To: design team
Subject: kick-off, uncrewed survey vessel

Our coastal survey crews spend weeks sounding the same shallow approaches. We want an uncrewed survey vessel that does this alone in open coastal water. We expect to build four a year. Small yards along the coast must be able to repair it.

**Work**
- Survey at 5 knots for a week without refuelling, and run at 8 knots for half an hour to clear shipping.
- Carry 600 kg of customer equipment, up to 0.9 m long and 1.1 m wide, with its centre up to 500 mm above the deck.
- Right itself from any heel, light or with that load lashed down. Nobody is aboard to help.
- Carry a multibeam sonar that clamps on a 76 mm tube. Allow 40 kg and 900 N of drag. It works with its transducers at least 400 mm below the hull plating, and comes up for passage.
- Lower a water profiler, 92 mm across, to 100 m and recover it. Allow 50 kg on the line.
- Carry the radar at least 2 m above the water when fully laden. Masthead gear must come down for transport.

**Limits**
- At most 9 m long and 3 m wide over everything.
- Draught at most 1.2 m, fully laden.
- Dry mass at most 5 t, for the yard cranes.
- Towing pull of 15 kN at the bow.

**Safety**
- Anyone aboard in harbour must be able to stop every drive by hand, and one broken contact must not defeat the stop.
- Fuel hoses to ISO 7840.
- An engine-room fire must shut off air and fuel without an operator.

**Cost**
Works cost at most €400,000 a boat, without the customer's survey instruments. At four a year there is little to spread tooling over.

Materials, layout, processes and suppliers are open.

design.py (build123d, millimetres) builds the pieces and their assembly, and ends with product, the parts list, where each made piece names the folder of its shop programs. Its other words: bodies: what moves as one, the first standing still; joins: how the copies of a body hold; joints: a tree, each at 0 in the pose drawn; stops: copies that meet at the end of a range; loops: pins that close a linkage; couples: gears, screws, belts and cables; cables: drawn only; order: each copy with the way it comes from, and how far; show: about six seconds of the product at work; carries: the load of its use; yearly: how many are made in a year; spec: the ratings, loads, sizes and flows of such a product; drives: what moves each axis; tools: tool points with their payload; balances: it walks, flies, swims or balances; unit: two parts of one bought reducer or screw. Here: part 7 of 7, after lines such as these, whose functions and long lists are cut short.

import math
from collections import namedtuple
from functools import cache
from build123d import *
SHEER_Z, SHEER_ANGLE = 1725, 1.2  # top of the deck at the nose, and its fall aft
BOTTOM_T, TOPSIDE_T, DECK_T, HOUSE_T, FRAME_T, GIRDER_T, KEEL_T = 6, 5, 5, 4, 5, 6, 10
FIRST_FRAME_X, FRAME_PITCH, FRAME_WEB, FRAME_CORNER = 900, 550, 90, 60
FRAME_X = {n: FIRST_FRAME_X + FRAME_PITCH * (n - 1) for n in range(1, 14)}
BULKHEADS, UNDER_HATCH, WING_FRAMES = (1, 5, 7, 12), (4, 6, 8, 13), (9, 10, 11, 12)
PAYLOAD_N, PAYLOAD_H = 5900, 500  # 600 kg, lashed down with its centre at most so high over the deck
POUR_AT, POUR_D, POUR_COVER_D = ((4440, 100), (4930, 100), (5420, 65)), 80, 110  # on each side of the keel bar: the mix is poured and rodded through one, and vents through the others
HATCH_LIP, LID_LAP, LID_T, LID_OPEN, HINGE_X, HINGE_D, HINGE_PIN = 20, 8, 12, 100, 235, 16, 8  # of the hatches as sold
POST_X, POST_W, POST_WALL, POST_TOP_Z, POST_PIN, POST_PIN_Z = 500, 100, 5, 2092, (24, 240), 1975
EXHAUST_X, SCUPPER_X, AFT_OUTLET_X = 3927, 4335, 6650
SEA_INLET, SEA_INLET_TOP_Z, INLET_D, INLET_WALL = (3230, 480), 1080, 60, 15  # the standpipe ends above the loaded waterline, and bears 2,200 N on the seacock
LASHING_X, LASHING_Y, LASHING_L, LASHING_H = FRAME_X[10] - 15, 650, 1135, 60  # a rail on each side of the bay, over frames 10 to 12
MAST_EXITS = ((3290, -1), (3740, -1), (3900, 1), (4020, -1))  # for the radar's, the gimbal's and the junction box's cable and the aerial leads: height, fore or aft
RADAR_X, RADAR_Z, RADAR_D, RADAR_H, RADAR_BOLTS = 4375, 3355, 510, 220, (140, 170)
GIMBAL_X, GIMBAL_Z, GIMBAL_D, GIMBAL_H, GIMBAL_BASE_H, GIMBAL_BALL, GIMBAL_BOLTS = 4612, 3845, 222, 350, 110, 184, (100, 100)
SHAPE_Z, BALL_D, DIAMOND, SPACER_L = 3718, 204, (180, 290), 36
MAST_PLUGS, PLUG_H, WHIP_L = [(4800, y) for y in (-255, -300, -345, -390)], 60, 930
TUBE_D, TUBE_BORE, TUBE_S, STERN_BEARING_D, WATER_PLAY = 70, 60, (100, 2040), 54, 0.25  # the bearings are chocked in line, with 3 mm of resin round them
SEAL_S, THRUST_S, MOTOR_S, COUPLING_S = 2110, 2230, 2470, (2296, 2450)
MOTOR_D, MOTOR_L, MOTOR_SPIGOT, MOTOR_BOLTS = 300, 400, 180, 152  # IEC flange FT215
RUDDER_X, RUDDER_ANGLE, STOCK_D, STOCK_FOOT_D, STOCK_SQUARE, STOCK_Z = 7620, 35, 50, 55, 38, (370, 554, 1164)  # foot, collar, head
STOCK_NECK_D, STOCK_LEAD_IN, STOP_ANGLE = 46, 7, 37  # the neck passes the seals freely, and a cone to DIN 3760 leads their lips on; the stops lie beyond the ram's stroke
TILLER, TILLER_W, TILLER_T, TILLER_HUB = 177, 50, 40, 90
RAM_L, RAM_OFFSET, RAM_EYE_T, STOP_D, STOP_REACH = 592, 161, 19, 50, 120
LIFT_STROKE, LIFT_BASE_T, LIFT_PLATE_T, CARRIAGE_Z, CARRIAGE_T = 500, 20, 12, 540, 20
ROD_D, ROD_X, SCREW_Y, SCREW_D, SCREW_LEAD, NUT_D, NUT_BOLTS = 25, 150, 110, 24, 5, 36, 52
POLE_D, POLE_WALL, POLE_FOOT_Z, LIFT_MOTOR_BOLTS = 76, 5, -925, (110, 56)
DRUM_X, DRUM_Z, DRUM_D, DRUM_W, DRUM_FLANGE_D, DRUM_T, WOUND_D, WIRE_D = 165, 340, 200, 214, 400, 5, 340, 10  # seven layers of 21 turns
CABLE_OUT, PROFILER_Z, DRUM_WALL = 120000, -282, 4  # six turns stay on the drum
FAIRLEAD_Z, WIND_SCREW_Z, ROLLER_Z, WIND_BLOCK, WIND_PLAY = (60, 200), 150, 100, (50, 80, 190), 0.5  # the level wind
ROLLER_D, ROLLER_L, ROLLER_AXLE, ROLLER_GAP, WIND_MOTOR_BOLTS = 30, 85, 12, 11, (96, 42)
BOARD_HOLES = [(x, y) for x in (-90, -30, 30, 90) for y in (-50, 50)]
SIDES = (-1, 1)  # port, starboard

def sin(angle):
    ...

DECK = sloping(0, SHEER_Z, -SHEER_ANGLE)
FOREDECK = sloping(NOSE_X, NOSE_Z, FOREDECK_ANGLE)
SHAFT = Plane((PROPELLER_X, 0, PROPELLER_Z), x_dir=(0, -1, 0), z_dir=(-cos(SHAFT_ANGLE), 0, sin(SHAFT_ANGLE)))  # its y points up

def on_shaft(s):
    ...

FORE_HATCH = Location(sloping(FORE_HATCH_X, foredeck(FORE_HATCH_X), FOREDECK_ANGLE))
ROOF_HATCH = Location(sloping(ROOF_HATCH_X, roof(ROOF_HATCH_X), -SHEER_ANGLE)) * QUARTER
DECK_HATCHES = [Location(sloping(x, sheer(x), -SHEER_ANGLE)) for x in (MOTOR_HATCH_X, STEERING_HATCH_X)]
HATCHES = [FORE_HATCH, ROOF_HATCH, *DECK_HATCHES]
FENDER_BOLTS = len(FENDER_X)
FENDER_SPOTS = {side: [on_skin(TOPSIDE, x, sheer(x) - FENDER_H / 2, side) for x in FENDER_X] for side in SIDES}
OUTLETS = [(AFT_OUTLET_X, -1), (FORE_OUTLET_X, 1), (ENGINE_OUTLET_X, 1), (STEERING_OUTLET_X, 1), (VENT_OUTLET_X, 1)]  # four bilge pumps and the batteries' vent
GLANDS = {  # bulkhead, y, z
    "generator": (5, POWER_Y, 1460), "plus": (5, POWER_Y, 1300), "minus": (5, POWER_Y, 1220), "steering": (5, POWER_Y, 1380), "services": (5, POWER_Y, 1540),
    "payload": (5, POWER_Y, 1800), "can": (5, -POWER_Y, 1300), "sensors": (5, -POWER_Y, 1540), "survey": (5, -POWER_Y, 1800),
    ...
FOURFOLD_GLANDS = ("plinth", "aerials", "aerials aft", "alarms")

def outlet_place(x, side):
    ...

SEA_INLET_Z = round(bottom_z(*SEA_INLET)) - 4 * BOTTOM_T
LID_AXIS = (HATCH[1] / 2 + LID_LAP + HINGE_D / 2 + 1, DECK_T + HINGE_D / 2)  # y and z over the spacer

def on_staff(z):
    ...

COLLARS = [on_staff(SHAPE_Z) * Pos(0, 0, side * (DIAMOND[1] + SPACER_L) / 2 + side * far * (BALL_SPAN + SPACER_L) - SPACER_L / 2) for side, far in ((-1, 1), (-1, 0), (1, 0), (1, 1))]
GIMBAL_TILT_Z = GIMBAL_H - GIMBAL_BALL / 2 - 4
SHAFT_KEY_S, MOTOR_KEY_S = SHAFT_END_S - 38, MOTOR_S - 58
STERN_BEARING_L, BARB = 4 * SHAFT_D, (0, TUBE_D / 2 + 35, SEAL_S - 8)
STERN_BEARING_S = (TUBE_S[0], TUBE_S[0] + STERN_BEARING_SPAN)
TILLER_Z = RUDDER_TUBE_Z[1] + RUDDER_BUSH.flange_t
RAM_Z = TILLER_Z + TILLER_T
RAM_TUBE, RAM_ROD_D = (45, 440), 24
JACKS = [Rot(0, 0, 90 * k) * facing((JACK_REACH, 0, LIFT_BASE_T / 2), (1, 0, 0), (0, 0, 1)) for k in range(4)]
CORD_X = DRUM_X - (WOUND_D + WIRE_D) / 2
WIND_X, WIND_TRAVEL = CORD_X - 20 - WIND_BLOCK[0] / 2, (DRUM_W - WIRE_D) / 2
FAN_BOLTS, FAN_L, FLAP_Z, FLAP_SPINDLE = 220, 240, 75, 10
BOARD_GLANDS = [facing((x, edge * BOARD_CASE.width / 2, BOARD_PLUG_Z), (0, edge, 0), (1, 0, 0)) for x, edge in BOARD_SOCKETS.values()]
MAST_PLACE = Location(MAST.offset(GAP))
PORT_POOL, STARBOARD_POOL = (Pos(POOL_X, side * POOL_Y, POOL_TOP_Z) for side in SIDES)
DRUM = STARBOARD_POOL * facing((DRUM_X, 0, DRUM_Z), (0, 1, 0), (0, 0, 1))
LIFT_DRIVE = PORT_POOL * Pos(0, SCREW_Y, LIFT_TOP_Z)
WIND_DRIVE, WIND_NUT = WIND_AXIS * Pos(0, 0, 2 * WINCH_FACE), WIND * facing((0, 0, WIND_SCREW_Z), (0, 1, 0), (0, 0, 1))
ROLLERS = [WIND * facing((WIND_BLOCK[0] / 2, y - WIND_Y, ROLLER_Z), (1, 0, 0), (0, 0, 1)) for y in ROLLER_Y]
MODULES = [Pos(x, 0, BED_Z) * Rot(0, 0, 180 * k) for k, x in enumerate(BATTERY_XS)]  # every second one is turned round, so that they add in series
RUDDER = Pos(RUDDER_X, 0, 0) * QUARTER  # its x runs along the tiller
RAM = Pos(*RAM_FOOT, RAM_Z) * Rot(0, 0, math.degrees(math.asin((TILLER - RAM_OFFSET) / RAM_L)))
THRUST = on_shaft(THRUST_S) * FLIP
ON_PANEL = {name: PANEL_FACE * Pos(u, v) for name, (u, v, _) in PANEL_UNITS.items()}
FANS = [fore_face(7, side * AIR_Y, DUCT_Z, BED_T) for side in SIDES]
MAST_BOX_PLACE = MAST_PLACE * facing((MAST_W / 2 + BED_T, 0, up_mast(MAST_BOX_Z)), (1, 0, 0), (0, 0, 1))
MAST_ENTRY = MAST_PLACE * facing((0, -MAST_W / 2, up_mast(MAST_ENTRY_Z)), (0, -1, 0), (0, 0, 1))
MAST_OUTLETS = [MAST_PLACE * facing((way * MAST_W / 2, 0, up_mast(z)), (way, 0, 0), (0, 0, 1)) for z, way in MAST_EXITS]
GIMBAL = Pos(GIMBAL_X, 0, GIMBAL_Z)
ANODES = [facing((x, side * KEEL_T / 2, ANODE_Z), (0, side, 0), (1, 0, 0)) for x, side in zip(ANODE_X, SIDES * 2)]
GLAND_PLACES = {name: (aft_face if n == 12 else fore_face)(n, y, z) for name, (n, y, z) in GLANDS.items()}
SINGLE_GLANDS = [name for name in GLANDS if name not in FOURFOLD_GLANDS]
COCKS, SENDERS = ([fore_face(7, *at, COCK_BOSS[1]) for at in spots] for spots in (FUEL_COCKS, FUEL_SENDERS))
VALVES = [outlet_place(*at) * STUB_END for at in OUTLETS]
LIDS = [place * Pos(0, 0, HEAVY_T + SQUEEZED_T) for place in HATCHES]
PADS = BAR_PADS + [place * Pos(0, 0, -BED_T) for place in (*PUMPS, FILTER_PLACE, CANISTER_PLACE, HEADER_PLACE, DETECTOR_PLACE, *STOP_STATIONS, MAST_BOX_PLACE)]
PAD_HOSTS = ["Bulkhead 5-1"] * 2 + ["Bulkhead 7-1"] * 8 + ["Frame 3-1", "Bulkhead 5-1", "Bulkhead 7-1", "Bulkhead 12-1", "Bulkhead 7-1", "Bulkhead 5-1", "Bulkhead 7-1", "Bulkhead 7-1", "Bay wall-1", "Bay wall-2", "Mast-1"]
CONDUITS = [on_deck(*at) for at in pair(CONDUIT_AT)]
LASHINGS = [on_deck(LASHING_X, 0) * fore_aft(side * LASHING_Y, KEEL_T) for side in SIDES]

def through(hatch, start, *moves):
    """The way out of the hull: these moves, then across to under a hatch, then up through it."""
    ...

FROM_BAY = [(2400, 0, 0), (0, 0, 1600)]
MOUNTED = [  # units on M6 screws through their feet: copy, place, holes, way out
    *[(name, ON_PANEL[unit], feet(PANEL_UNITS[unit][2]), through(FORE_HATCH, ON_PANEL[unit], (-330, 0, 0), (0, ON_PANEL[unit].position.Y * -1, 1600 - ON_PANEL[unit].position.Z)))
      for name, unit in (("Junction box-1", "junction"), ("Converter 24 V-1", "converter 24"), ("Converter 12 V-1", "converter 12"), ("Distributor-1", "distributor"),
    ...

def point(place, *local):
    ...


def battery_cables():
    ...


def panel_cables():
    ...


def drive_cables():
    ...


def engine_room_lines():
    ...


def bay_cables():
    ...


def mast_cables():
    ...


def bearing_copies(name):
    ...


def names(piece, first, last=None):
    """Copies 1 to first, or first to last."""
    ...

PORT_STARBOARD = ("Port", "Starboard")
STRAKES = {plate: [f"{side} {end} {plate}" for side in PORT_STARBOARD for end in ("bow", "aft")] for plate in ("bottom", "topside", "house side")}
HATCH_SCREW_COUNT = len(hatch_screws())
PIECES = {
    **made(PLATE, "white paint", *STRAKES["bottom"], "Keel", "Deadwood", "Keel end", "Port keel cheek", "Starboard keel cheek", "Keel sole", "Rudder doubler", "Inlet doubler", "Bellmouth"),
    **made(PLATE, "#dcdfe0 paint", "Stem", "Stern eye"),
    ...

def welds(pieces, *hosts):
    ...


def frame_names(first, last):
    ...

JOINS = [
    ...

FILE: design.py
    *welds(["Steering shelf-1", "Keel end-1"], "Transom-1"), *welds("Sheer shelf-1", "Sheer shelf-2"),
    *welds("Steering shelf-1", *frame_names(12, 13), "Ram post-1"), *welds("Main deck-1", *frame_names(7, 13), "Transom-1", "Hatch frame-3", "Hatch frame-4"),
    *welds("Bilge outlet-1", "Port aft topside-1"), *welds("Exhaust outlet-1", "Port bow topside-1"), *welds([*names("Bilge outlet", 2, 3), "Bilge outlet-5"], "Starboard bow topside-1"),
    *welds("Bilge outlet-4", "Starboard aft topside-1"),
    *welds("Sea inlet-1", "Inlet doubler-1", "Engine bed-1"), *welds("Inlet doubler-1", "Starboard bow bottom-1"), *welds("Port bow house side-1", "Starboard bow house side-1"),
    *welds("Foredeck-1", *frame_names(1, 4), "Roof-1", "Bow post-1", "Hatch frame-1"), *welds("Roof-1", *frame_names(5, 7), "Plinth-1", "Hatch frame-2"),
    *welds(names("Duct", 3), "Bulkhead 7-1", "Roof-1"), *welds("Bow post-1", "Post cap-1", "Post pin-1"), *welds("Post doubler-1", "Foredeck-1", "Bow post-1"),
    *[[copy, host, "weld"] for copy, host in zip(names("Pad", len(PADS)), PAD_HOSTS)],
    *welds(["Radar shelf-1", "Lidar shelf-1", "Gimbal shelf-1", "Platform-1", "Fore gusset-1", "Aft gusset-1", "Radar strut-1"], "Mast-1"), *welds("Radar strut-1", "Radar shelf-1"),
    *welds(["Fore gusset-1", "Aft gusset-1", "Light pole-1", "Pole brace-1", "Shape staff-1"], "Platform-1"), *welds("Light plate-1", "Light pole-1", "Pole brace-1"),
    *welds("Rudder blade-1", "Rudder stock-1"), *welds(["Sonar pole-1", "Chain tab-1"], "Carriage-1"), *welds("Guide tube-1", "Lift base-1", "Guide ring-1"), *welds("Chain trough-1", "Lift base-1"),
    *welds("Bellmouth-1", "Starboard moon pool-1"), *welds(names("Cock boss", len(COCKS + SENDERS)), "Bulkhead 7-1"),
    *[[f"Hatch gasket-{k}", f"Hatch frame-{k}", "glue"] for k in range(1, len(HATCHES) + 1)], *[[copy, "Bulkhead 7-1", "glue"] for copy in names("Fan gasket", 2)],
    *[[f"Chocking-{k}", host, "glue"] for k in (1, 2) for host in (f"Stern bearing-{k}", "Stern tube-1")], ["Thrust bearing inner ring-1", "Propeller shaft-1", "clamp"],
    ["Thrust chock-1", "Thrust plate-1", "glue"],
    ["Seal bellows-1", "Stern tube-1", "clamp"], ["Seal rotor-1", "Propeller shaft-1", "clamp"],
    ["Coupling-1", "Propeller shaft-1", "clamp"], ["Coupling-1", "Motor rotor-1", "clamp"],
    *[[copy, "Rudder tube-1", "press"] for copy in names("Rudder bush", 2) + names("Lip seal", 2)],
    ["Foot bush-1", "Lift base-1", "press"], ["Wind bush-1", "Winch cheek-2", "press"], *[[copy, "Carriage-1", "press"] for copy in names("Rod bush", 2)],
    ["Sonar head-1", "Sonar pole-1", "clamp"], ["Winch collar-1", "Winch shaft-1", "clamp"], ["Pole plug-1", "Sonar pole-1", "press"],
    ["Seacock-1", "Sea inlet-1", "clamp"], *[[f"Filler cap-{k}", f"Filler neck-{k}", "clamp"] for k in (1, 2)],
    *[[f"Outlet valve-{k + 1}", f"Bilge outlet-{k + 1}", "clamp"] for k in range(len(OUTLETS))], *[[copy, "Main deck-1", "clamp"] for copy in names("Tank lid", 4)],
    *[[copy, "Shape staff-1", "clamp"] for copy in names("Staff collar", len(COLLARS))],
]

ABOVE, BELOW, AHEAD, ASTERN = (0, 0, 1), (0, 0, -1), (-1, 0, 0), (1, 0, 0)


def put(copies, way, travel=3000):
    return {"put": [copies] if isinstance(copies, str) else copies, "from": [round(v, 4) for v in way], "travel": travel}


def bring(copies, path):
    return {"put": [copies] if isinstance(copies, str) else copies, "path": [[round(v, 2) for v in move] for move in path]}


def group(name, first, *rest):
    return {"group": name, "steps": [{"put": [first]}, *rest]}


def normal(place, length=1):
    return tuple(Plane(place).z_dir * length)


def mounted(*pieces):
    """Each unit of these kinds, and then its screws by the same way."""
    order, count = [], 0
    whole = {"Board case-1": "@safety board", **{f"Duct fan-{k}": [f"Duct fan-{k}", f"Fan flap-{k}"] for k in (1, 2)}}
    for copy, _, spots, way in MOUNTED:
        if copy.rpartition("-")[0] in pieces:
            order += [bring(whole.get(copy, copy), way), bring(names("Case screw", count + 1, count + len(spots)), way)]
        count += len(spots)
    return order


def hull_order():
    def pads_on(host, in_bay=False):
        return [put(f"Pad-{k + 1}", normal(pad), 4000) for k, (on, pad) in enumerate(zip(PAD_HOSTS, PADS)) if on == host and in_bay == (pad.position.X > FRAME_X[7] and pad.position.Z > SHEER_Z)]

    def each_side(piece, rise=0):
        return [put(f"{piece}-{k}", (0, side, rise)) for k, side in zip((1, 2), SIDES)]

    def plating(plate):
        return [put(f"{name}-1", (0, SIDES[k // 2], 0)) for k, name in enumerate(STRAKES[plate])]

    order = [
        {"put": ["Keel-1"]}, put("Stem-1", AHEAD),
        group("bulkhead 5", "Bulkhead 5-1", put("Electronics panel-1", AHEAD, 300), *pads_on("Bulkhead 5-1")),
        group("bulkhead 7", "Bulkhead 7-1", *pads_on("Bulkhead 7-1"), put(names("Cock boss", len(COCKS + SENDERS)), AHEAD, 300)),
        group("frame 3", "Frame 3-1", *pads_on("Frame 3-1")), group("bulkhead 12", "Bulkhead 12-1", *pads_on("Bulkhead 12-1")),
        put(["Bulkhead 1-1", "Frame 2-1", "Frame 4-1"], ABOVE), put("@frame 3", ABOVE), put("Battery tray-1", ASTERN, 7000),
        put("@bulkhead 5", ABOVE), put("Frame 6-1", ABOVE), put("Engine bed-1", ASTERN, 5000), put("@bulkhead 7", ABOVE),
        put(["Frame 8-1", "Frame 9-1"], ABOVE), put("Stern tube-1", normal(on_shaft(0), -1)), put("Frame 10-1", ABOVE), put("Deadwood-1", ABOVE),
        put(["Frame 11-1", "Frame 13-1"], ABOVE), put("@bulkhead 12", ABOVE), put(names("Girder", 2), BELOW), put(names("Bottom stringer", 2), BELOW),
        put(names("Tank wall", 2), ABOVE), put(["Thrust plate-1", "Motor plate-1"], ABOVE),
        group("steering shelf", "Steering shelf-1", put(["Ram post-1", *names("Tiller stop", 2)], ABOVE, 200)), put("@steering shelf", ASTERN),
        put("Rudder tube-1", BELOW), put("Keel end-1", ASTERN), *each_side("Upper stringer"), *each_side("Lower stringer"), put("Transom-1", ASTERN),
        *plating("bottom"), put(names("Rudder doubler", 2) + ["Inlet doubler-1"], BELOW), put("Sea inlet-1", BELOW), put(names("Stern knee", 2), ABOVE),
        *[put(f"{name} keel cheek-1", (0, side, 0)) for name, side in zip(PORT_STARBOARD, SIDES)], put(names("Keel sole", 2), BELOW), {"put": ["Ballast-1"], "in_place": "poured"},
        *[bring(names("Pour cover", k * len(POUR_AT) + 1, (k + 1) * len(POUR_AT)), [(0, 0, 5), (0, side * 50, 15), (0, 0, 2500)]) for k, side in enumerate(SIDES)],
        put(["Port moon pool-1", "Starboard moon pool-1"], ABOVE), put("Bellmouth-1", BELOW), *plating("topside")]
    for k, side in enumerate(SIDES):
        stubs = [(f"Bilge outlet-{i + 1}", outlet_place(*at)) for i, at in enumerate(OUTLETS) if at[1] == side] + [("Exhaust outlet-1", outlet_place(EXHAUST_X, -1))] * (side < 0)
        bosses = zip(names("Fender boss", k * FENDER_BOLTS + 1, (k + 1) * FENDER_BOLTS), FENDER_SPOTS[side])
        order += [put(copy, normal(place), 1500) for copy, place in (*bosses, *stubs)]
        order.append(bring(f"Scupper-{k + 1}", [normal(outlet_place(SCUPPER_X, side), -40), (0, 0, 1500)]))
    order += [
        *each_side("Sheer shelf"), put("Main deck-1", ABOVE), *pads_on("Bulkhead 7-1", True), put(names("Pool flange", 2), ABOVE), put(names("Filler neck", 2) + names("Hatch frame", 3, 4), DECK.z_dir),
        put(names("Lashing rail", 2) + names("Stop conduit", 2), DECK.z_dir),
        put([f"Wing web {n}-{k}" for n in WING_FRAMES for k in (1, 2)] + names("Aft lug web", 2) + names("Aft cleat knee", 4), ABOVE), put(names("Fore lug brace", 2) + names("Aft lug brace", 2), ABOVE),
        put(["Bow post-1", *names("Fore lug web", 2), *names("Fore cleat knee", 4)], ABOVE), put(names("Bay wall", 2), ABOVE),
        *[bring(f"Pad-{PAD_HOSTS.index(f'Bay wall-{k}') + 1}", [(0, -side * 50, 0), (0, 0, 1500)]) for k, side in zip((1, 2), SIDES)],
        *each_side("House stringer"), put(names("Duct", 3), ABOVE),
        put("Foredeck-1", ABOVE), put("Post doubler-1", ABOVE), put("Roof-1", ABOVE), put(["Port wing top-1", "Starboard wing top-1"], ABOVE), put(names("Tabernacle cheek", 2) + names("Air coaming", 2), ABOVE), put("Plinth-1", ABOVE),
        put(names("Lifting lug", 4), ABOVE), *plating("house side"),
        put(names("Hatch frame", 2), ABOVE), put(names("Roof rail", 2), DECK.z_dir),
        put(names("Stanchion", 2), FOREDECK.z_dir), put(["Port fore rail-1", "Starboard fore rail-1"], FOREDECK.z_dir),
        put("Post pin-1", (0, -1, 0)), put("Post cap-1", ABOVE), put(names("Stern eye", 2), ASTERN),
        put(names("Cleat", 2), (0, -1, 0)), put(names("Cleat", 3, 4), (0, 1, 0))]
    return order


def drive_order():
    hatch, aft, out = DECK_HATCHES[0], normal(on_shaft(0), -1), tuple(SHAFT.y_dir * 600)

    def along(length):
        return normal(on_shaft(0), length)

    def steering(start, *moves):
        return through(DECK_HATCHES[1], start, *moves)

    return [
        put("Stern bearing-1", aft), bring("Stern bearing-2", through(hatch, on_shaft(STERN_BEARING_S[1] + STERN_BEARING_L), along(TUBE_S[1] - STERN_BEARING_S[1] + 10), out)),
        {"put": names("Chocking", 2), "in_place": "poured"},
        bring("Seal bellows-1", through(hatch, on_shaft(SEAL_S), along(40), (0, 0, 600))),
        bring(bearing_copies("Thrust bearing"), through(hatch, THRUST, along(-25), out)),
        *[bring(copies, through(hatch, THRUST, along(-95), out)) for copies in (names("Drive washer", 4), names("Thrust screw", 4))],
        {"put": ["Thrust chock-1"], "in_place": "poured"},
        bring("Seal rotor-1", through(hatch, on_shaft(SEAL_S), along(10), (0, 0, 600))),
        bring("Shaft circlip-1", through(hatch, on_shaft(SEAL_S), along(-15), (0, 0, 600))), put("Propeller shaft-1", aft),
        bring("Shaft circlip-2", through(hatch, on_shaft(THRUST_S), along(160), (0, 0, 600))),
        bring("Shaft key-1", through(hatch, on_shaft(SHAFT_KEY_S), (0, -60, 0), (0, 0, 600))),
        bring("Coupling-1", through(hatch, on_shaft(sum(COUPLING_S) / 2), along(290), (0, 0, 600))),
        {"group": "motor", "steps": [{"put": ["Motor stator-1", "Motor rotor-1"]}, put("Shaft key-2", (0, -1, 0), 300)]},
        bring("@motor", through(hatch, on_shaft(MOTOR_S + MOTOR_L / 2 - 50), along(110), (0, 0, 450))),
        *[bring(copies, through(hatch, on_shaft(MOTOR_S), along(-60), out)) for copies in (names("Drive washer", 5, 8), names("Motor screw", 4))],
        put("Propeller key-1", (0, -1, 0)), put("Propeller-1", aft), put("Propeller nut-1", aft),
        *[bring(copy, steering(RUDDER * Pos(0, 0, TILLER_Z), (0, 0, 200))) for copy in ("Lip seal-1", "Lip seal-2", "Rudder bush-2")], put("Rudder bush-1", BELOW),
        group("rudder", "Rudder stock-1", put("Rudder blade-1", BELOW, 600)), put("@rudder", BELOW),
        *[bring(copy, [(0, 0, 2600)]) for copy in ("Tiller-1", "Stock cap-1", "Stock screw-1", ["Ram body-1", "Ram rod-1"], names("Ram pin", 2))]]


def outfit_order():
    def gland_in(copy, name):
        (n, _, z), place = GLANDS[name], GLAND_PLACES[name]
        return bring(copy, through({5: FORE_HATCH, 7: ROOF_HATCH, 12: DECK_HATCHES[1]}[n], place, normal(place, 60 if n == 5 else 150), (0, 0, (1450 if n == 12 else 1750) - z)))

    board = group("safety board", "Board case-1", *[put(f"Board gland-{k + 1}", normal(ON_PANEL["board"] * place), 60) for k, place in enumerate(BOARD_GLANDS)],
                  *[put(copies, AHEAD, 100) for copies in (names("Standoff", len(BOARD_HOLES)), "Safety board-1", names("Board screw", len(BOARD_HOLES)), "Board lid-1", names("Lid screw", 4))])
    order = [gland_in(copy, name) for copy, name in [*zip(names("Gland", len(SINGLE_GLANDS)), SINGLE_GLANDS), *zip(names("Fourfold gland", len(FOURFOLD_GLANDS)), FOURFOLD_GLANDS)]]
    order += [bring(f"Conduit grommet-{k + 1}", through(DECK_HATCHES[1], place, normal(place, -120))) for k, place in enumerate(CONDUITS)]
    order += [bring(f"Fuel sender-{k + 1}", through(ROOF_HATCH, place, (-150, 0, 0), (0, 0, 900))) for k, place in enumerate(SENDERS)]
    order += [bring(f"Outlet valve-{k + 1}", through(hatch, place, normal(place, -60), (0, -place.position.Y, 60 if hatch is DECK_HATCHES[1] else -60)))
              for k, (place, hatch) in enumerate(zip(VALVES, (DECK_HATCHES[0], FORE_HATCH, ROOF_HATCH, DECK_HATCHES[1], FORE_HATCH)))]
    order.append(bring(names("Tank lid", 4), [(0, 0, 150), (1900, 0, 0), (0, 0, 1600)]))
    order += [bring(copy, through(ROOF_HATCH, place, (-150, 0, 0))) for copy, place in zip(names("Tank valve", 2) + names("Fuel cock", 2), COCKS)]
    order += [bring(f"Fan gasket-{k + 1}", through(ROOF_HATCH, place, (-190, 0, 0))) for k, place in enumerate(FANS)]
    order += [*mounted("Bilge pump", "Inverter", "Fire canister"), bring("Seacock-1", through(ROOF_HATCH, Pos(*SEA_INLET, SEA_INLET_TOP_Z), (0, 0, 600))),
              *mounted("Starter battery", "Cooling pack", "Waterlock", "Fire bottle", "Service box", "Duct fan"), put("Generator-1", ABOVE), put(names("Generator screw", 4), ABOVE), *mounted("Fuel filter", "Header tank", "Heat detector")]
    for k in (6, 5, 1, 2, 4, 3):
        way = through(FORE_HATCH, MODULES[k - 1], (0, 0, 500))
        order += [bring(f"Battery module-{k}", way), bring(names("Battery screw", 2 * k - 1, 2 * k), way)]
    order += [*mounted("Junction box", "Converter 24 V", "Converter 12 V", "Distributor", "Backup battery", "Computer", "Ethernet switch", "Radio", "Motion sensor",
                       "GNSS receiver", "Iridium modem", "Mast feeder", "Gas detector"),
              board, *mounted("Board case"), *[bring(f"Conduit gland-{k + 1}", [normal(place, 30), (0, -side * 100, 0), (0, 0, 1500)]) for k, (side, place) in enumerate(zip(SIDES, CONDUITS))],
              *mounted("Payload enclosure", "Stop button")]
    for k, place in enumerate(HATCHES):
        way = [normal(place, 130), *(FROM_BAY if k == 2 else [(0, 0, 2000)])]
        order += [bring(copies, way) for copies in (f"Hatch spacer-{k + 1}", f"Hatch gasket-{k + 1}", [f"Hatch coaming-{k + 1}", f"Hatch cover-{k + 1}"],
                                                    names("Hatch screw", k * HATCH_SCREW_COUNT + 1, (k + 1) * HATCH_SCREW_COUNT))]
    order.append(bring(names("Filler cap", 2), [(0, 0, 150), *FROM_BAY]))
    for k, (side, name) in enumerate(zip(SIDES, PORT_STARBOARD)):
        order += [*[put(f"{name} {length} fender-1", normal(FENDER_SPOTS[side][spot])) for length, spot in (("side", -1), ("bow", 4), ("nose", 1))],
                  *[put(f"Fender {piece}-{k * FENDER_BOLTS + i + 1}", normal(spot), 1500) for i, spot in enumerate(FENDER_SPOTS[side]) for piece in ("washer", "screw")]]
    order += [put(copy, (0, side, 0)) for copy, side in (("Nose washer-1", -1), ("Nose bolt-1", -1), ("Nose washer-2", 1), ("Nose nut-1", 1))]
    for k, place in enumerate(ANODES):
        order += [put(f"Anode-{k + 1}", normal(place)), put(names("Anode screw", 2 * k + 1, 2 * k + 2), normal(place))]
    return order


def payload_order():
    port, starboard, aside = (0, -1, 0), (0, 1, 0), [(0, 0, -100), (0, -500, 0)]
    return [
        group("carriage", "Carriage-1", put("Sonar pole-1", BELOW), put("Chain tab-1", ABOVE, 200), put(["Pole plug-1", *names("Rod bush", 2)], ABOVE, 200),
              put(["Lead nut-1", *names("Bush circlip", 2)], BELOW, 1600), put(names("Nut screw", 2), BELOW, 1600), put("Chain end-2", starboard, 300), put(names("Chain screw", 3, 4), starboard, 300)),
        group("lift", "Lift base-1", put("Guide tube-1", BELOW, 200), put("Guide ring-1", BELOW, 200), put("Chain trough-1", ABOVE, 200),
              put("Lift grommet-1", AHEAD, 300), put("Chain end-1", starboard, 500), put(names("Chain screw", 2), starboard, 500),
              *[put(f"Jack screw-{k + 1}", normal(place), 60) for k, place in enumerate(JACKS)], bring("Limit switch-2", aside),
              put(["Pole guide-1", "Foot bush-1", *names("Guide rod", 2)], ABOVE, 700), put("Pole guide-2", BELOW, 200),
              *[put(names(f"Guide {piece}", *copies), way, 700) for copies, way in (((1, 4), ABOVE), ((5, 8), BELOW)) for piece in ("washer", "screw")],
              bring(names("Lift base screw", 2), aside), put("Lead screw-1", ABOVE, 800),
              put("@carriage", ABOVE), put("Sonar head-1", BELOW, 400), put("Sonar screw-1", port, 200), put("Sonar screw-2", starboard, 200),
              put("Lift top-1", ABOVE, 300), put(["Limit switch-1", *names("Rod screw", 2)], ABOVE, 300),
              put(["Lift gearmotor-1", "Lift output-1"], ABOVE, 300), put(names("Lift motor screw", 4), ABOVE, 300)),
        put("@lift", ABOVE), put(names("Lift base screw", 3, 6), ABOVE), put("Profiler-1", ABOVE),
        group("drum", "Winch shaft-1", put("Drum flange-1", port, 600), put("Drum core-1", starboard, 600), put("Drum flange-2", starboard, 600),
              {"put": ["Winch cable-1"], "in_place": "wound"}, put("Winch key-1", ABOVE, 400), put("Winch spacer-1", starboard, 300)),
        group("level wind", "Wind block-1", put("Wind nut-1", port, 100), put(names("Wind nut screw", 2), port, 100),
              *[put([f"Roller stud-{k}", f"Wind roller-{k}"], ASTERN, 100) for k in (1, 2)], put(names("Fairlead bar", 2), starboard, 400)),
        group("dock", "Dock plate-1", put(names("Dock buffer", 4), BELOW, 100), put("Dock funnel-1", BELOW, 100), put(names("Buffer screw", 4), BELOW, 300),
              put("Limit switch-3", starboard, 100), put(names("Dock post", 2), ABOVE, 100), put(names("Dock screw", 3, 4), BELOW, 300)),
        group("winch", "Winch base-1", put(names("Winch cheek", 2), ABOVE, 500), put("@dock", BELOW, 100), put(["Winch grommet-1", *names("Dock screw", 2)], ABOVE, 600),
              put("@level wind", ABOVE, 600), bring("Wind bush-1", [(0, -30, 0), (-500, 0, 0)]),
              put(names("Fairlead screw", 2), port, 300), put(names("Fairlead screw", 3, 4), starboard, 300), put("Wind screw-1", port, 500),
              put(["Wind gearmotor-1", "Wind output-1"], port, 300), put(names("Wind motor screw", 4), port, 300), put("@drum", ABOVE, 600),
              put(bearing_copies("Winch bearing"), starboard, 300), put(names("Winch bearing screw", 4), starboard, 300), put("Winch collar-1", starboard, 300)),
        put("@winch", ABOVE), put(names("Winch base screw", 4), ABOVE),
        *[bring(copies, [(0, -220, 0), (0, 0, 2000)]) for copies in (["Winch gearmotor-1", "Winch output-1"], names("Winch motor screw", 4))]]

def mast_order():
    up, down_staff = normal(MAST_PLACE), normal(on_staff(SHAPE_Z), -1)
    on_top = ["Lidar-1", "Fixed camera-1", "Masthead light-1", "All-round light-1", "Weather station-1", "Radio antenna-1", "Whip antenna-1", "Iridium antenna-1", "Satellite terminal-1"]
    shapes = ("Staff collar-4", "Day ball-2", "Staff collar-3", "Day diamond-1", "Staff collar-2", "Day ball-1", "Staff collar-1")
    return [
        group("mast", "Mast-1", put(names("Mast sleeve", 2), (0, 1, 0), 200), put("Radar strut-1", AHEAD, 600), *[put(f"{name} shelf-1", up) for name in ("Radar", "Lidar", "Gimbal")],
              put(f"Pad-{len(PADS)}", normal(MAST_BOX_PLACE), 900), put("Platform-1", ABOVE, 500),
              put(["Fore gusset-1", "Spreader gusset-1"], (0, -1, 0), 900), put(["Aft gusset-1", "Spreader gusset-2"], (0, 1, 0), 900),
              put("Light pole-1", ABOVE, 1200), put("Pole brace-1", ABOVE, 1200), put("Light plate-1", ABOVE, 200), put("Shape staff-1", down_staff),
              *[put(copy, normal(place), 40) for copy, place in zip(("Entry grommet-1", *names("Exit grommet", len(MAST_EXITS))), (MAST_ENTRY, *MAST_OUTLETS))], put(names("Platform grommet", 2), ABOVE, 40),
              *mounted("Mast box"), put(["Radome-1", "Radar scanner-1"], AHEAD, 900), bring(names("Radar screw", 4), [(0, 0, -900)]),
              put(["Gimbal base-1", "Gimbal yoke-1", "Gimbal head-1"], AHEAD, 900), bring(names("Gimbal screw", 4), [(0, 0, -90), (-900, 0, 0)]),
              bring(on_top[0], [(0, 0, 20), (-900, 0, 0)]), put(on_top[1:], ABOVE, 1500), put(names("Terminal screw", 4), BELOW),
              bring("Horn-1", [(0, 0, 20), (900, 0, 0)]), bring(["Fixed camera-2", "Stern light-1", "Rod antenna-1", *names("Floodlight", 2)], [(0, 0, -20), (900, 0, 0)]), *[put(copy, down_staff) for copy in shapes]),
        put([*names("Mast connector", len(MAST_PLUGS)), "Staff foot-1"], ABOVE), put("@mast", up), put("Staff screw-1", (0, 1, 0)),
        put(names("Mast washer", 3, 4), (0, 1, 0)), put(names("Mast bolt", 2), (0, 1, 0)), put(names("Mast washer", 2), (0, -1, 0)), put(names("Mast nut", 2), (0, -1, 0)),
        put([*names("Fixed camera", 3, 4), *names("Side light", 2), *names("GNSS antenna", 2)], ABOVE)]


def at(place, *local):
    return [round(v, 2) for v in point(place, *local)]


def hinge(name, on, moves, place, axis, **more):
    return {"name": name, "type": "hinge", "on": on, "moves": moves, "at": at(place, 0, 0, 0), "axis": [round(v, 6) for v in axis], **more}


RAM_HALF_STROKE = round(TILLER * sin(RUDDER_ANGLE), 1)

# Supply rails
#   300 V traction: six battery modules in series (307 V, 42 kWh, 350 A fuse) and the generator (50 A), through the junction box's contactors.
#     Propeller motor: inverter, 200 A rated and 300 A peak, on two orange cables of 50 mm2 and three phase leads; resolver lead; commands on the CAN bus.
#   24 V: converter, 125 A, and the backup battery, each on two cores of 35 mm2, through the distributor.
#     Computers, switch, radio, GNSS receiver, Iridium modem and safety board: one lead each. Gas detector: control computer.
#     Fans, their flaps' actuators and cooling pumps: distributor's relays, driven by the safety board, and the service box. Each bilge pump starts on its own level switch; the board can start them too.
#     Service box, on one Ethernet uplink: its switch feeds the two side cameras, its I/O module reads both fuel senders (4 to 20 mA) and the header tank's level switch and switches the side lights,
#       and its CAN gateway starts and reads the generator.
#     Winch (40 A, 59 A peak), lift (26 A) and level wind (2 A), with their encoders, limit switches and the winch brake: drivers of the payload enclosure, on two cores of 25 mm2 from the distributor's two contactors in series.
#     Sonar and slip ring: sockets of the payload enclosure, on the payload and survey cables.
#     Radar (25 W), gimbal (40 W) and mast box (195 W): three cables from the mast feeder, 11 A in all.
#     Mast box: horn, masthead, stern and all-round light and each floodlight have an output of their own on its relay module, which the control computer sets over Ethernet;
#       lidar, two cameras, short-range radio and satellite terminal lie on its switch, the weather station on its serial port.
#   48 V: the mast box's converter, 2 A, for the satellite terminal.
#   12 V: converter, 60 A breaker. Steering ram (40 A peak) with its own driver, brake and sensor: steering cable and CAN bus.
#     The diesel starts from its own battery (200 A, plus and minus on 35 mm2), which through the two run relays holds the two tank valves and the filter's valve open, 2 A in all.
# Each antenna has its own coaxial lead: whip and data antenna to the radio, Iridium antenna to the modem, both GNSS antennas to the receiver.
# The 300 V bus floats. The junction box ends the battery's CAN bus, which feeds its insulation monitor and precharge control and takes their reports to the control computer.
# Each metal case is bonded to the hull by a toothed washer under one of its screws, which isn't drawn
# Stop circuit: each button has two contacts and a cable of its own. One pair of contacts lies in the plus of relay K1's coil and the other in the minus of K2's, so a short between cores blows a fuse.
#   K1 breaks the plus and K2 the return of three sets of coils: the traction contactors (J3), the distributor's two contactors for lift, winch and level wind (J7), and the diesel's two run relays (J8).
#   The two of J7 lie in series, and so do the two of J8, so that one welded contact keeps nothing running.
#   Both are forcibly guided; the controller reads their break contacts back, and closes neither unless both have dropped. Its watchdog drops them too.
#   When either drops, the drives lose their supply, the winch brake sets and the fuel valves shut. Radios, lights and pumps stay live.
# Fire: the heat detector and the bottle's pressure switch lie in series with the coil of K3 (J10), which feeds the run relays and the relays of fans and flaps.
#   When it drops, diesel and fans stop, flaps and fuel valves shut, and the controller sends the alarm over CAN and keeps K3 off until the operator resets it. The boat goes on on its battery.
# Air: the end switches of both flaps lie in series with the coils of the run relays (J11), so the diesel stops as soon as a flap begins to shut, and can start once the actuators have opened both again.
product = {
    "name": "8.0 uncrewed survey vessel",
    "yearly": 4,
    "pieces": PIECES,
    "bodies": {
        "hull": ["Keel-1"],
        "shaft": ["Propeller shaft-1", "Propeller-1", "Propeller nut-1", "Propeller key-1", *names("Shaft key", 2), *names("Shaft circlip", 2), "Seal rotor-1", "Thrust bearing inner ring-1", "Coupling-1", "Motor rotor-1"],
        "rudder": ["Rudder stock-1", "Rudder blade-1", "Tiller-1", "Stock cap-1", "Stock screw-1", "Ram pin-2"],
        "ram": ["Ram body-1"],
        "ram rod": ["Ram rod-1"],
        "carriage": ["Carriage-1", "Sonar pole-1", "Pole plug-1", "Sonar head-1", *names("Sonar screw", 2), "Lead nut-1", *names("Rod bush", 2), *names("Bush circlip", 2), *names("Nut screw", 2),
                     "Chain tab-1", "Chain end-2", *names("Chain screw", 3, 4)],
        "lead screw": ["Lead screw-1", "Lift output-1"],
        "drum": ["Winch shaft-1", "Drum core-1", *names("Drum flange", 2), "Winch cable-1", "Winch key-1", "Winch spacer-1", "Winch collar-1", "Winch bearing inner ring-1", "Winch output-1"],
        "profiler": ["Profiler-1"],
        "wind block": ["Wind block-1", "Wind nut-1", *names("Wind nut screw", 2), *names("Roller stud", 2)],
        "wind screw": ["Wind screw-1", "Wind output-1"],
        **{f"{piece.lower()} {k}": [f"{piece}-{k}"] for piece, count in (("Wind roller", 2), ("Fan flap", 2), ("Hatch cover", len(HATCHES))) for k in range(1, count + 1)},
        "scanner": ["Radar scanner-1"],
        "gimbal yoke": ["Gimbal yoke-1"],
        "gimbal head": ["Gimbal head-1"],
    },
    "joins": JOINS,
    "joints": [
        hinge("propeller", "hull", "shaft", on_shaft(0), SHAFT.z_dir),
        hinge("rudder", "hull", "rudder", RUDDER * Pos(0, 0, TILLER_Z), ABOVE, range=[-RUDDER_ANGLE, RUDDER_ANGLE]),
        hinge("ram swing", "hull", "ram", RAM, ABOVE),
        {"name": "ram stroke", "type": "slide", "on": "ram", "moves": "ram rod", "at": at(RAM, RAM_TUBE[1], 0, RAM_EYE_T / 2), "axis": list(Plane(RAM).x_dir), "range": [-RAM_HALF_STROKE, RAM_HALF_STROKE]},
        {"name": "sonar lift", "type": "slide", "on": "hull", "moves": "carriage", "at": at(PORT_POOL, 0, 0, CARRIAGE_Z), "axis": BELOW, "range": [0, LIFT_STROKE]},
        hinge("lift screw", "hull", "lead screw", LIFT_DRIVE, ABOVE),
        hinge("winch", "hull", "drum", DRUM, (0, -1, 0)),
        {"name": "cast", "type": "cord", "on": "hull", "moves": "profiler", "at": at(STARBOARD_POOL, CORD_X, 0, ROLLER_Z), "axis": BELOW, "range": [0, CABLE_OUT]},
        {"name": "level wind", "type": "slide", "on": "hull", "moves": "wind block", "at": at(WIND_NUT, 0, 0, 0), "axis": (0, 1, 0), "range": [-WIND_TRAVEL, WIND_TRAVEL]},
        hinge("wind feed", "hull", "wind screw", WIND_DRIVE, (0, -1, 0)),
        *[hinge(f"roller {k}", "wind block", f"wind roller {k}", place * Pos(0, 0, ROLLER_L / 2), ASTERN) for k, place in enumerate(ROLLERS, 1)],
        *[hinge(f"flap {k}", "hull", f"fan flap {k}", place * Pos(0, 0, FLAP_Z), ABOVE, range=[0, 90]) for k, place in enumerate(FANS, 1)],
        *[hinge(f"hatch {k}", "hull", f"hatch cover {k}", place * Pos(0, *LID_AXIS), -Plane(place).x_dir, range=[0, LID_OPEN], holds_by=[f"Hatch coaming-{k}", f"Hatch cover-{k}"]) for k, place in enumerate(LIDS, 1)],
        hinge("radar", "hull", "scanner", Pos(RADAR_X, 0, RADAR_Z + 65), ABOVE),
        hinge("camera pan", "hull", "gimbal yoke", GIMBAL * Pos(0, 0, GIMBAL_BASE_H), ABOVE),
        hinge("camera tilt", "gimbal yoke", "gimbal head", GIMBAL * Pos(0, 0, GIMBAL_TILT_Z), (0, 1, 0), range=[-90, 90]),
    ],
    "loops": [{"between": ["ram rod", "rudder"], "at": at(RUDDER, TILLER, 0, RAM_Z + RAM_EYE_T / 2), "axis": ABOVE}],
    "stops": [
        *[{"joint": "rudder", "at": side * STOP_ANGLE, "between": ["Tiller-1", f"Tiller stop-{k}"]} for k, side in zip((1, 2), SIDES)],
        {"joint": "level wind", "at": -WIND_TRAVEL, "between": ["Wind nut screw-1", "Winch cheek-1"]},
        {"joint": "level wind", "at": WIND_TRAVEL, "between": ["Wind block-1", "Winch cheek-2"]},
        {"joint": "sonar lift", "at": 0, "between": ["Rod bush-1", "Lift top-1"]},
        {"joint": "sonar lift", "at": LIFT_STROKE, "between": ["Carriage-1", "Pole guide-1"]},
    ],
    "couples": [
        {"follows": "lift screw", "drive": "sonar lift", "ratio": 360 / SCREW_LEAD, "between": ["Lead screw-1", "Lead nut-1"], "unit": True},
        {"follows": "wind feed", "drive": "level wind", "ratio": 360 / SCREW_LEAD, "between": ["Wind screw-1", "Wind nut-1"], "unit": True},
        {"follows": "cast", "drive": "winch", "ratio": round(math.radians(WOUND_D - WIRE_D) / 2, 3), "drum": "Winch cable-1"},  # on the outer layer; it falls to two thirds on the bare drum
    ],
    "drives": [
        {"joint": "propeller", "by": ["Motor stator-1", "Motor rotor-1"], "rated": 380, "peak": 570, "speed": 9000},
        {"joint": "ram stroke", "by": ["Ram body-1", "Ram rod-1"], "rated": 4000, "peak": 5470, "speed": 46, "brake": True},
        {"joint": "sonar lift", "by": ["Lift gearmotor-1", "Lift output-1"], "rated": 2000, "peak": 2600, "speed": 25, "brake": True},
        {"joint": "winch", "by": ["Winch gearmotor-1", "Winch output-1"], "rated": 116, "peak": 170, "speed": 270, "brake": True},
        {"joint": "level wind", "by": ["Wind gearmotor-1", "Wind output-1"], "rated": 500, "peak": 750, "speed": 8},  # it follows the winch's encoder, and turns back at each flange
        *[{"joint": f"flap {k}", "by": [f"Duct fan-{k}", f"Fan flap-{k}"], "rated": 4, "peak": 4, "speed": 4.5} for k in (1, 2)],
        {"joint": "radar", "by": ["Radome-1", "Radar scanner-1"], "rated": 0.5, "peak": 1, "speed": 288},
        {"joint": "camera pan", "by": ["Gimbal base-1", "Gimbal yoke-1"], "rated": 2, "peak": 4, "speed": 60},
        {"joint": "camera tilt", "by": ["Gimbal yoke-1", "Gimbal head-1"], "rated": 2, "peak": 4, "speed": 60},
    ],
    "tools": [{"on": "Sonar head-1", "at": at(PORT_POOL, 0, 0, POLE_FOOT_Z - 140), "payload_kg": 40}, {"on": "Profiler-1", "at": at(STARBOARD_POOL, CORD_X, 0, PROFILER_Z - 460), "payload_kg": 50}],
    "balances": True,  # it floats, and rights itself from any heel, light or with its payload lashed no higher than PAYLOAD_H
    "carries": [{"on": ["Main deck-1"], "newtons": PAYLOAD_N}],
    "cables": [*mast_cables(), *bay_cables(), *drive_cables(), *engine_room_lines(), *battery_cables(), *panel_cables()],
    "order": [*hull_order(), *drive_order(), *outfit_order(), *payload_order(), *mast_order()],
    "show": [
        {"move": {"propeller": 720, "radar": 360, "rudder": 30, "camera pan": 70, "camera tilt": -15}, "seconds": 1.5, "steady": True},
        {"move": {"propeller": 1440, "radar": 720, "rudder": -30, "camera pan": -70, "camera tilt": 20}, "seconds": 1.5, "steady": True},
        {"move": {"propeller": 2160, "radar": 1080, "rudder": 0, "sonar lift": LIFT_STROKE, "winch": 270, "level wind": WIRE_D * 270 / 360, "camera pan": 0}, "seconds": 2, "steady": True},
        {"move": {"propeller": 2880, "radar": 1440, "sonar lift": 0, "winch": 0, "level wind": 0, "camera tilt": 0}, "seconds": 2, "steady": True},
    ],
    "spec": {
        "size": [8000, None, None],
        "grams": 3600000,
        "loads": [{"on": "Rudder blade-1", "newtons": 5500, "way": [0, 1, 0], "at": [RUDDER_X, 0, 300]}, {"on": "Propeller-1", "newtons": 9400, "way": list(SHAFT.z_dir), "at": at(on_shaft(0), 0, 0, 0)},
                  {"on": "Sonar head-1", "newtons": 900, "way": ASTERN, "at": at(PORT_POOL, 0, 0, POLE_FOOT_Z - 140)}, {"on": "Bow post-1", "newtons": 15000, "way": AHEAD, "at": [POST_X, 0, POST_PIN_Z - 60]},
                  *[{"on": f"Lashing rail-{k}", "newtons": 1.5 * PAYLOAD_N / 2, "way": ABOVE, "at": at(place, FRAME_PITCH / 2, LASHING_H, KEEL_T / 2)} for k, place in enumerate(LASHINGS, 1)]],  # capsized, at 1.5 g
        "flows": [{"of": "seawater", "bar": 0.5, "in": [*SEA_INLET, SEA_INLET_Z + 5], "out": [*SEA_INLET, SEA_INLET_TOP_Z + 200], "bore": 25}],
    },
}
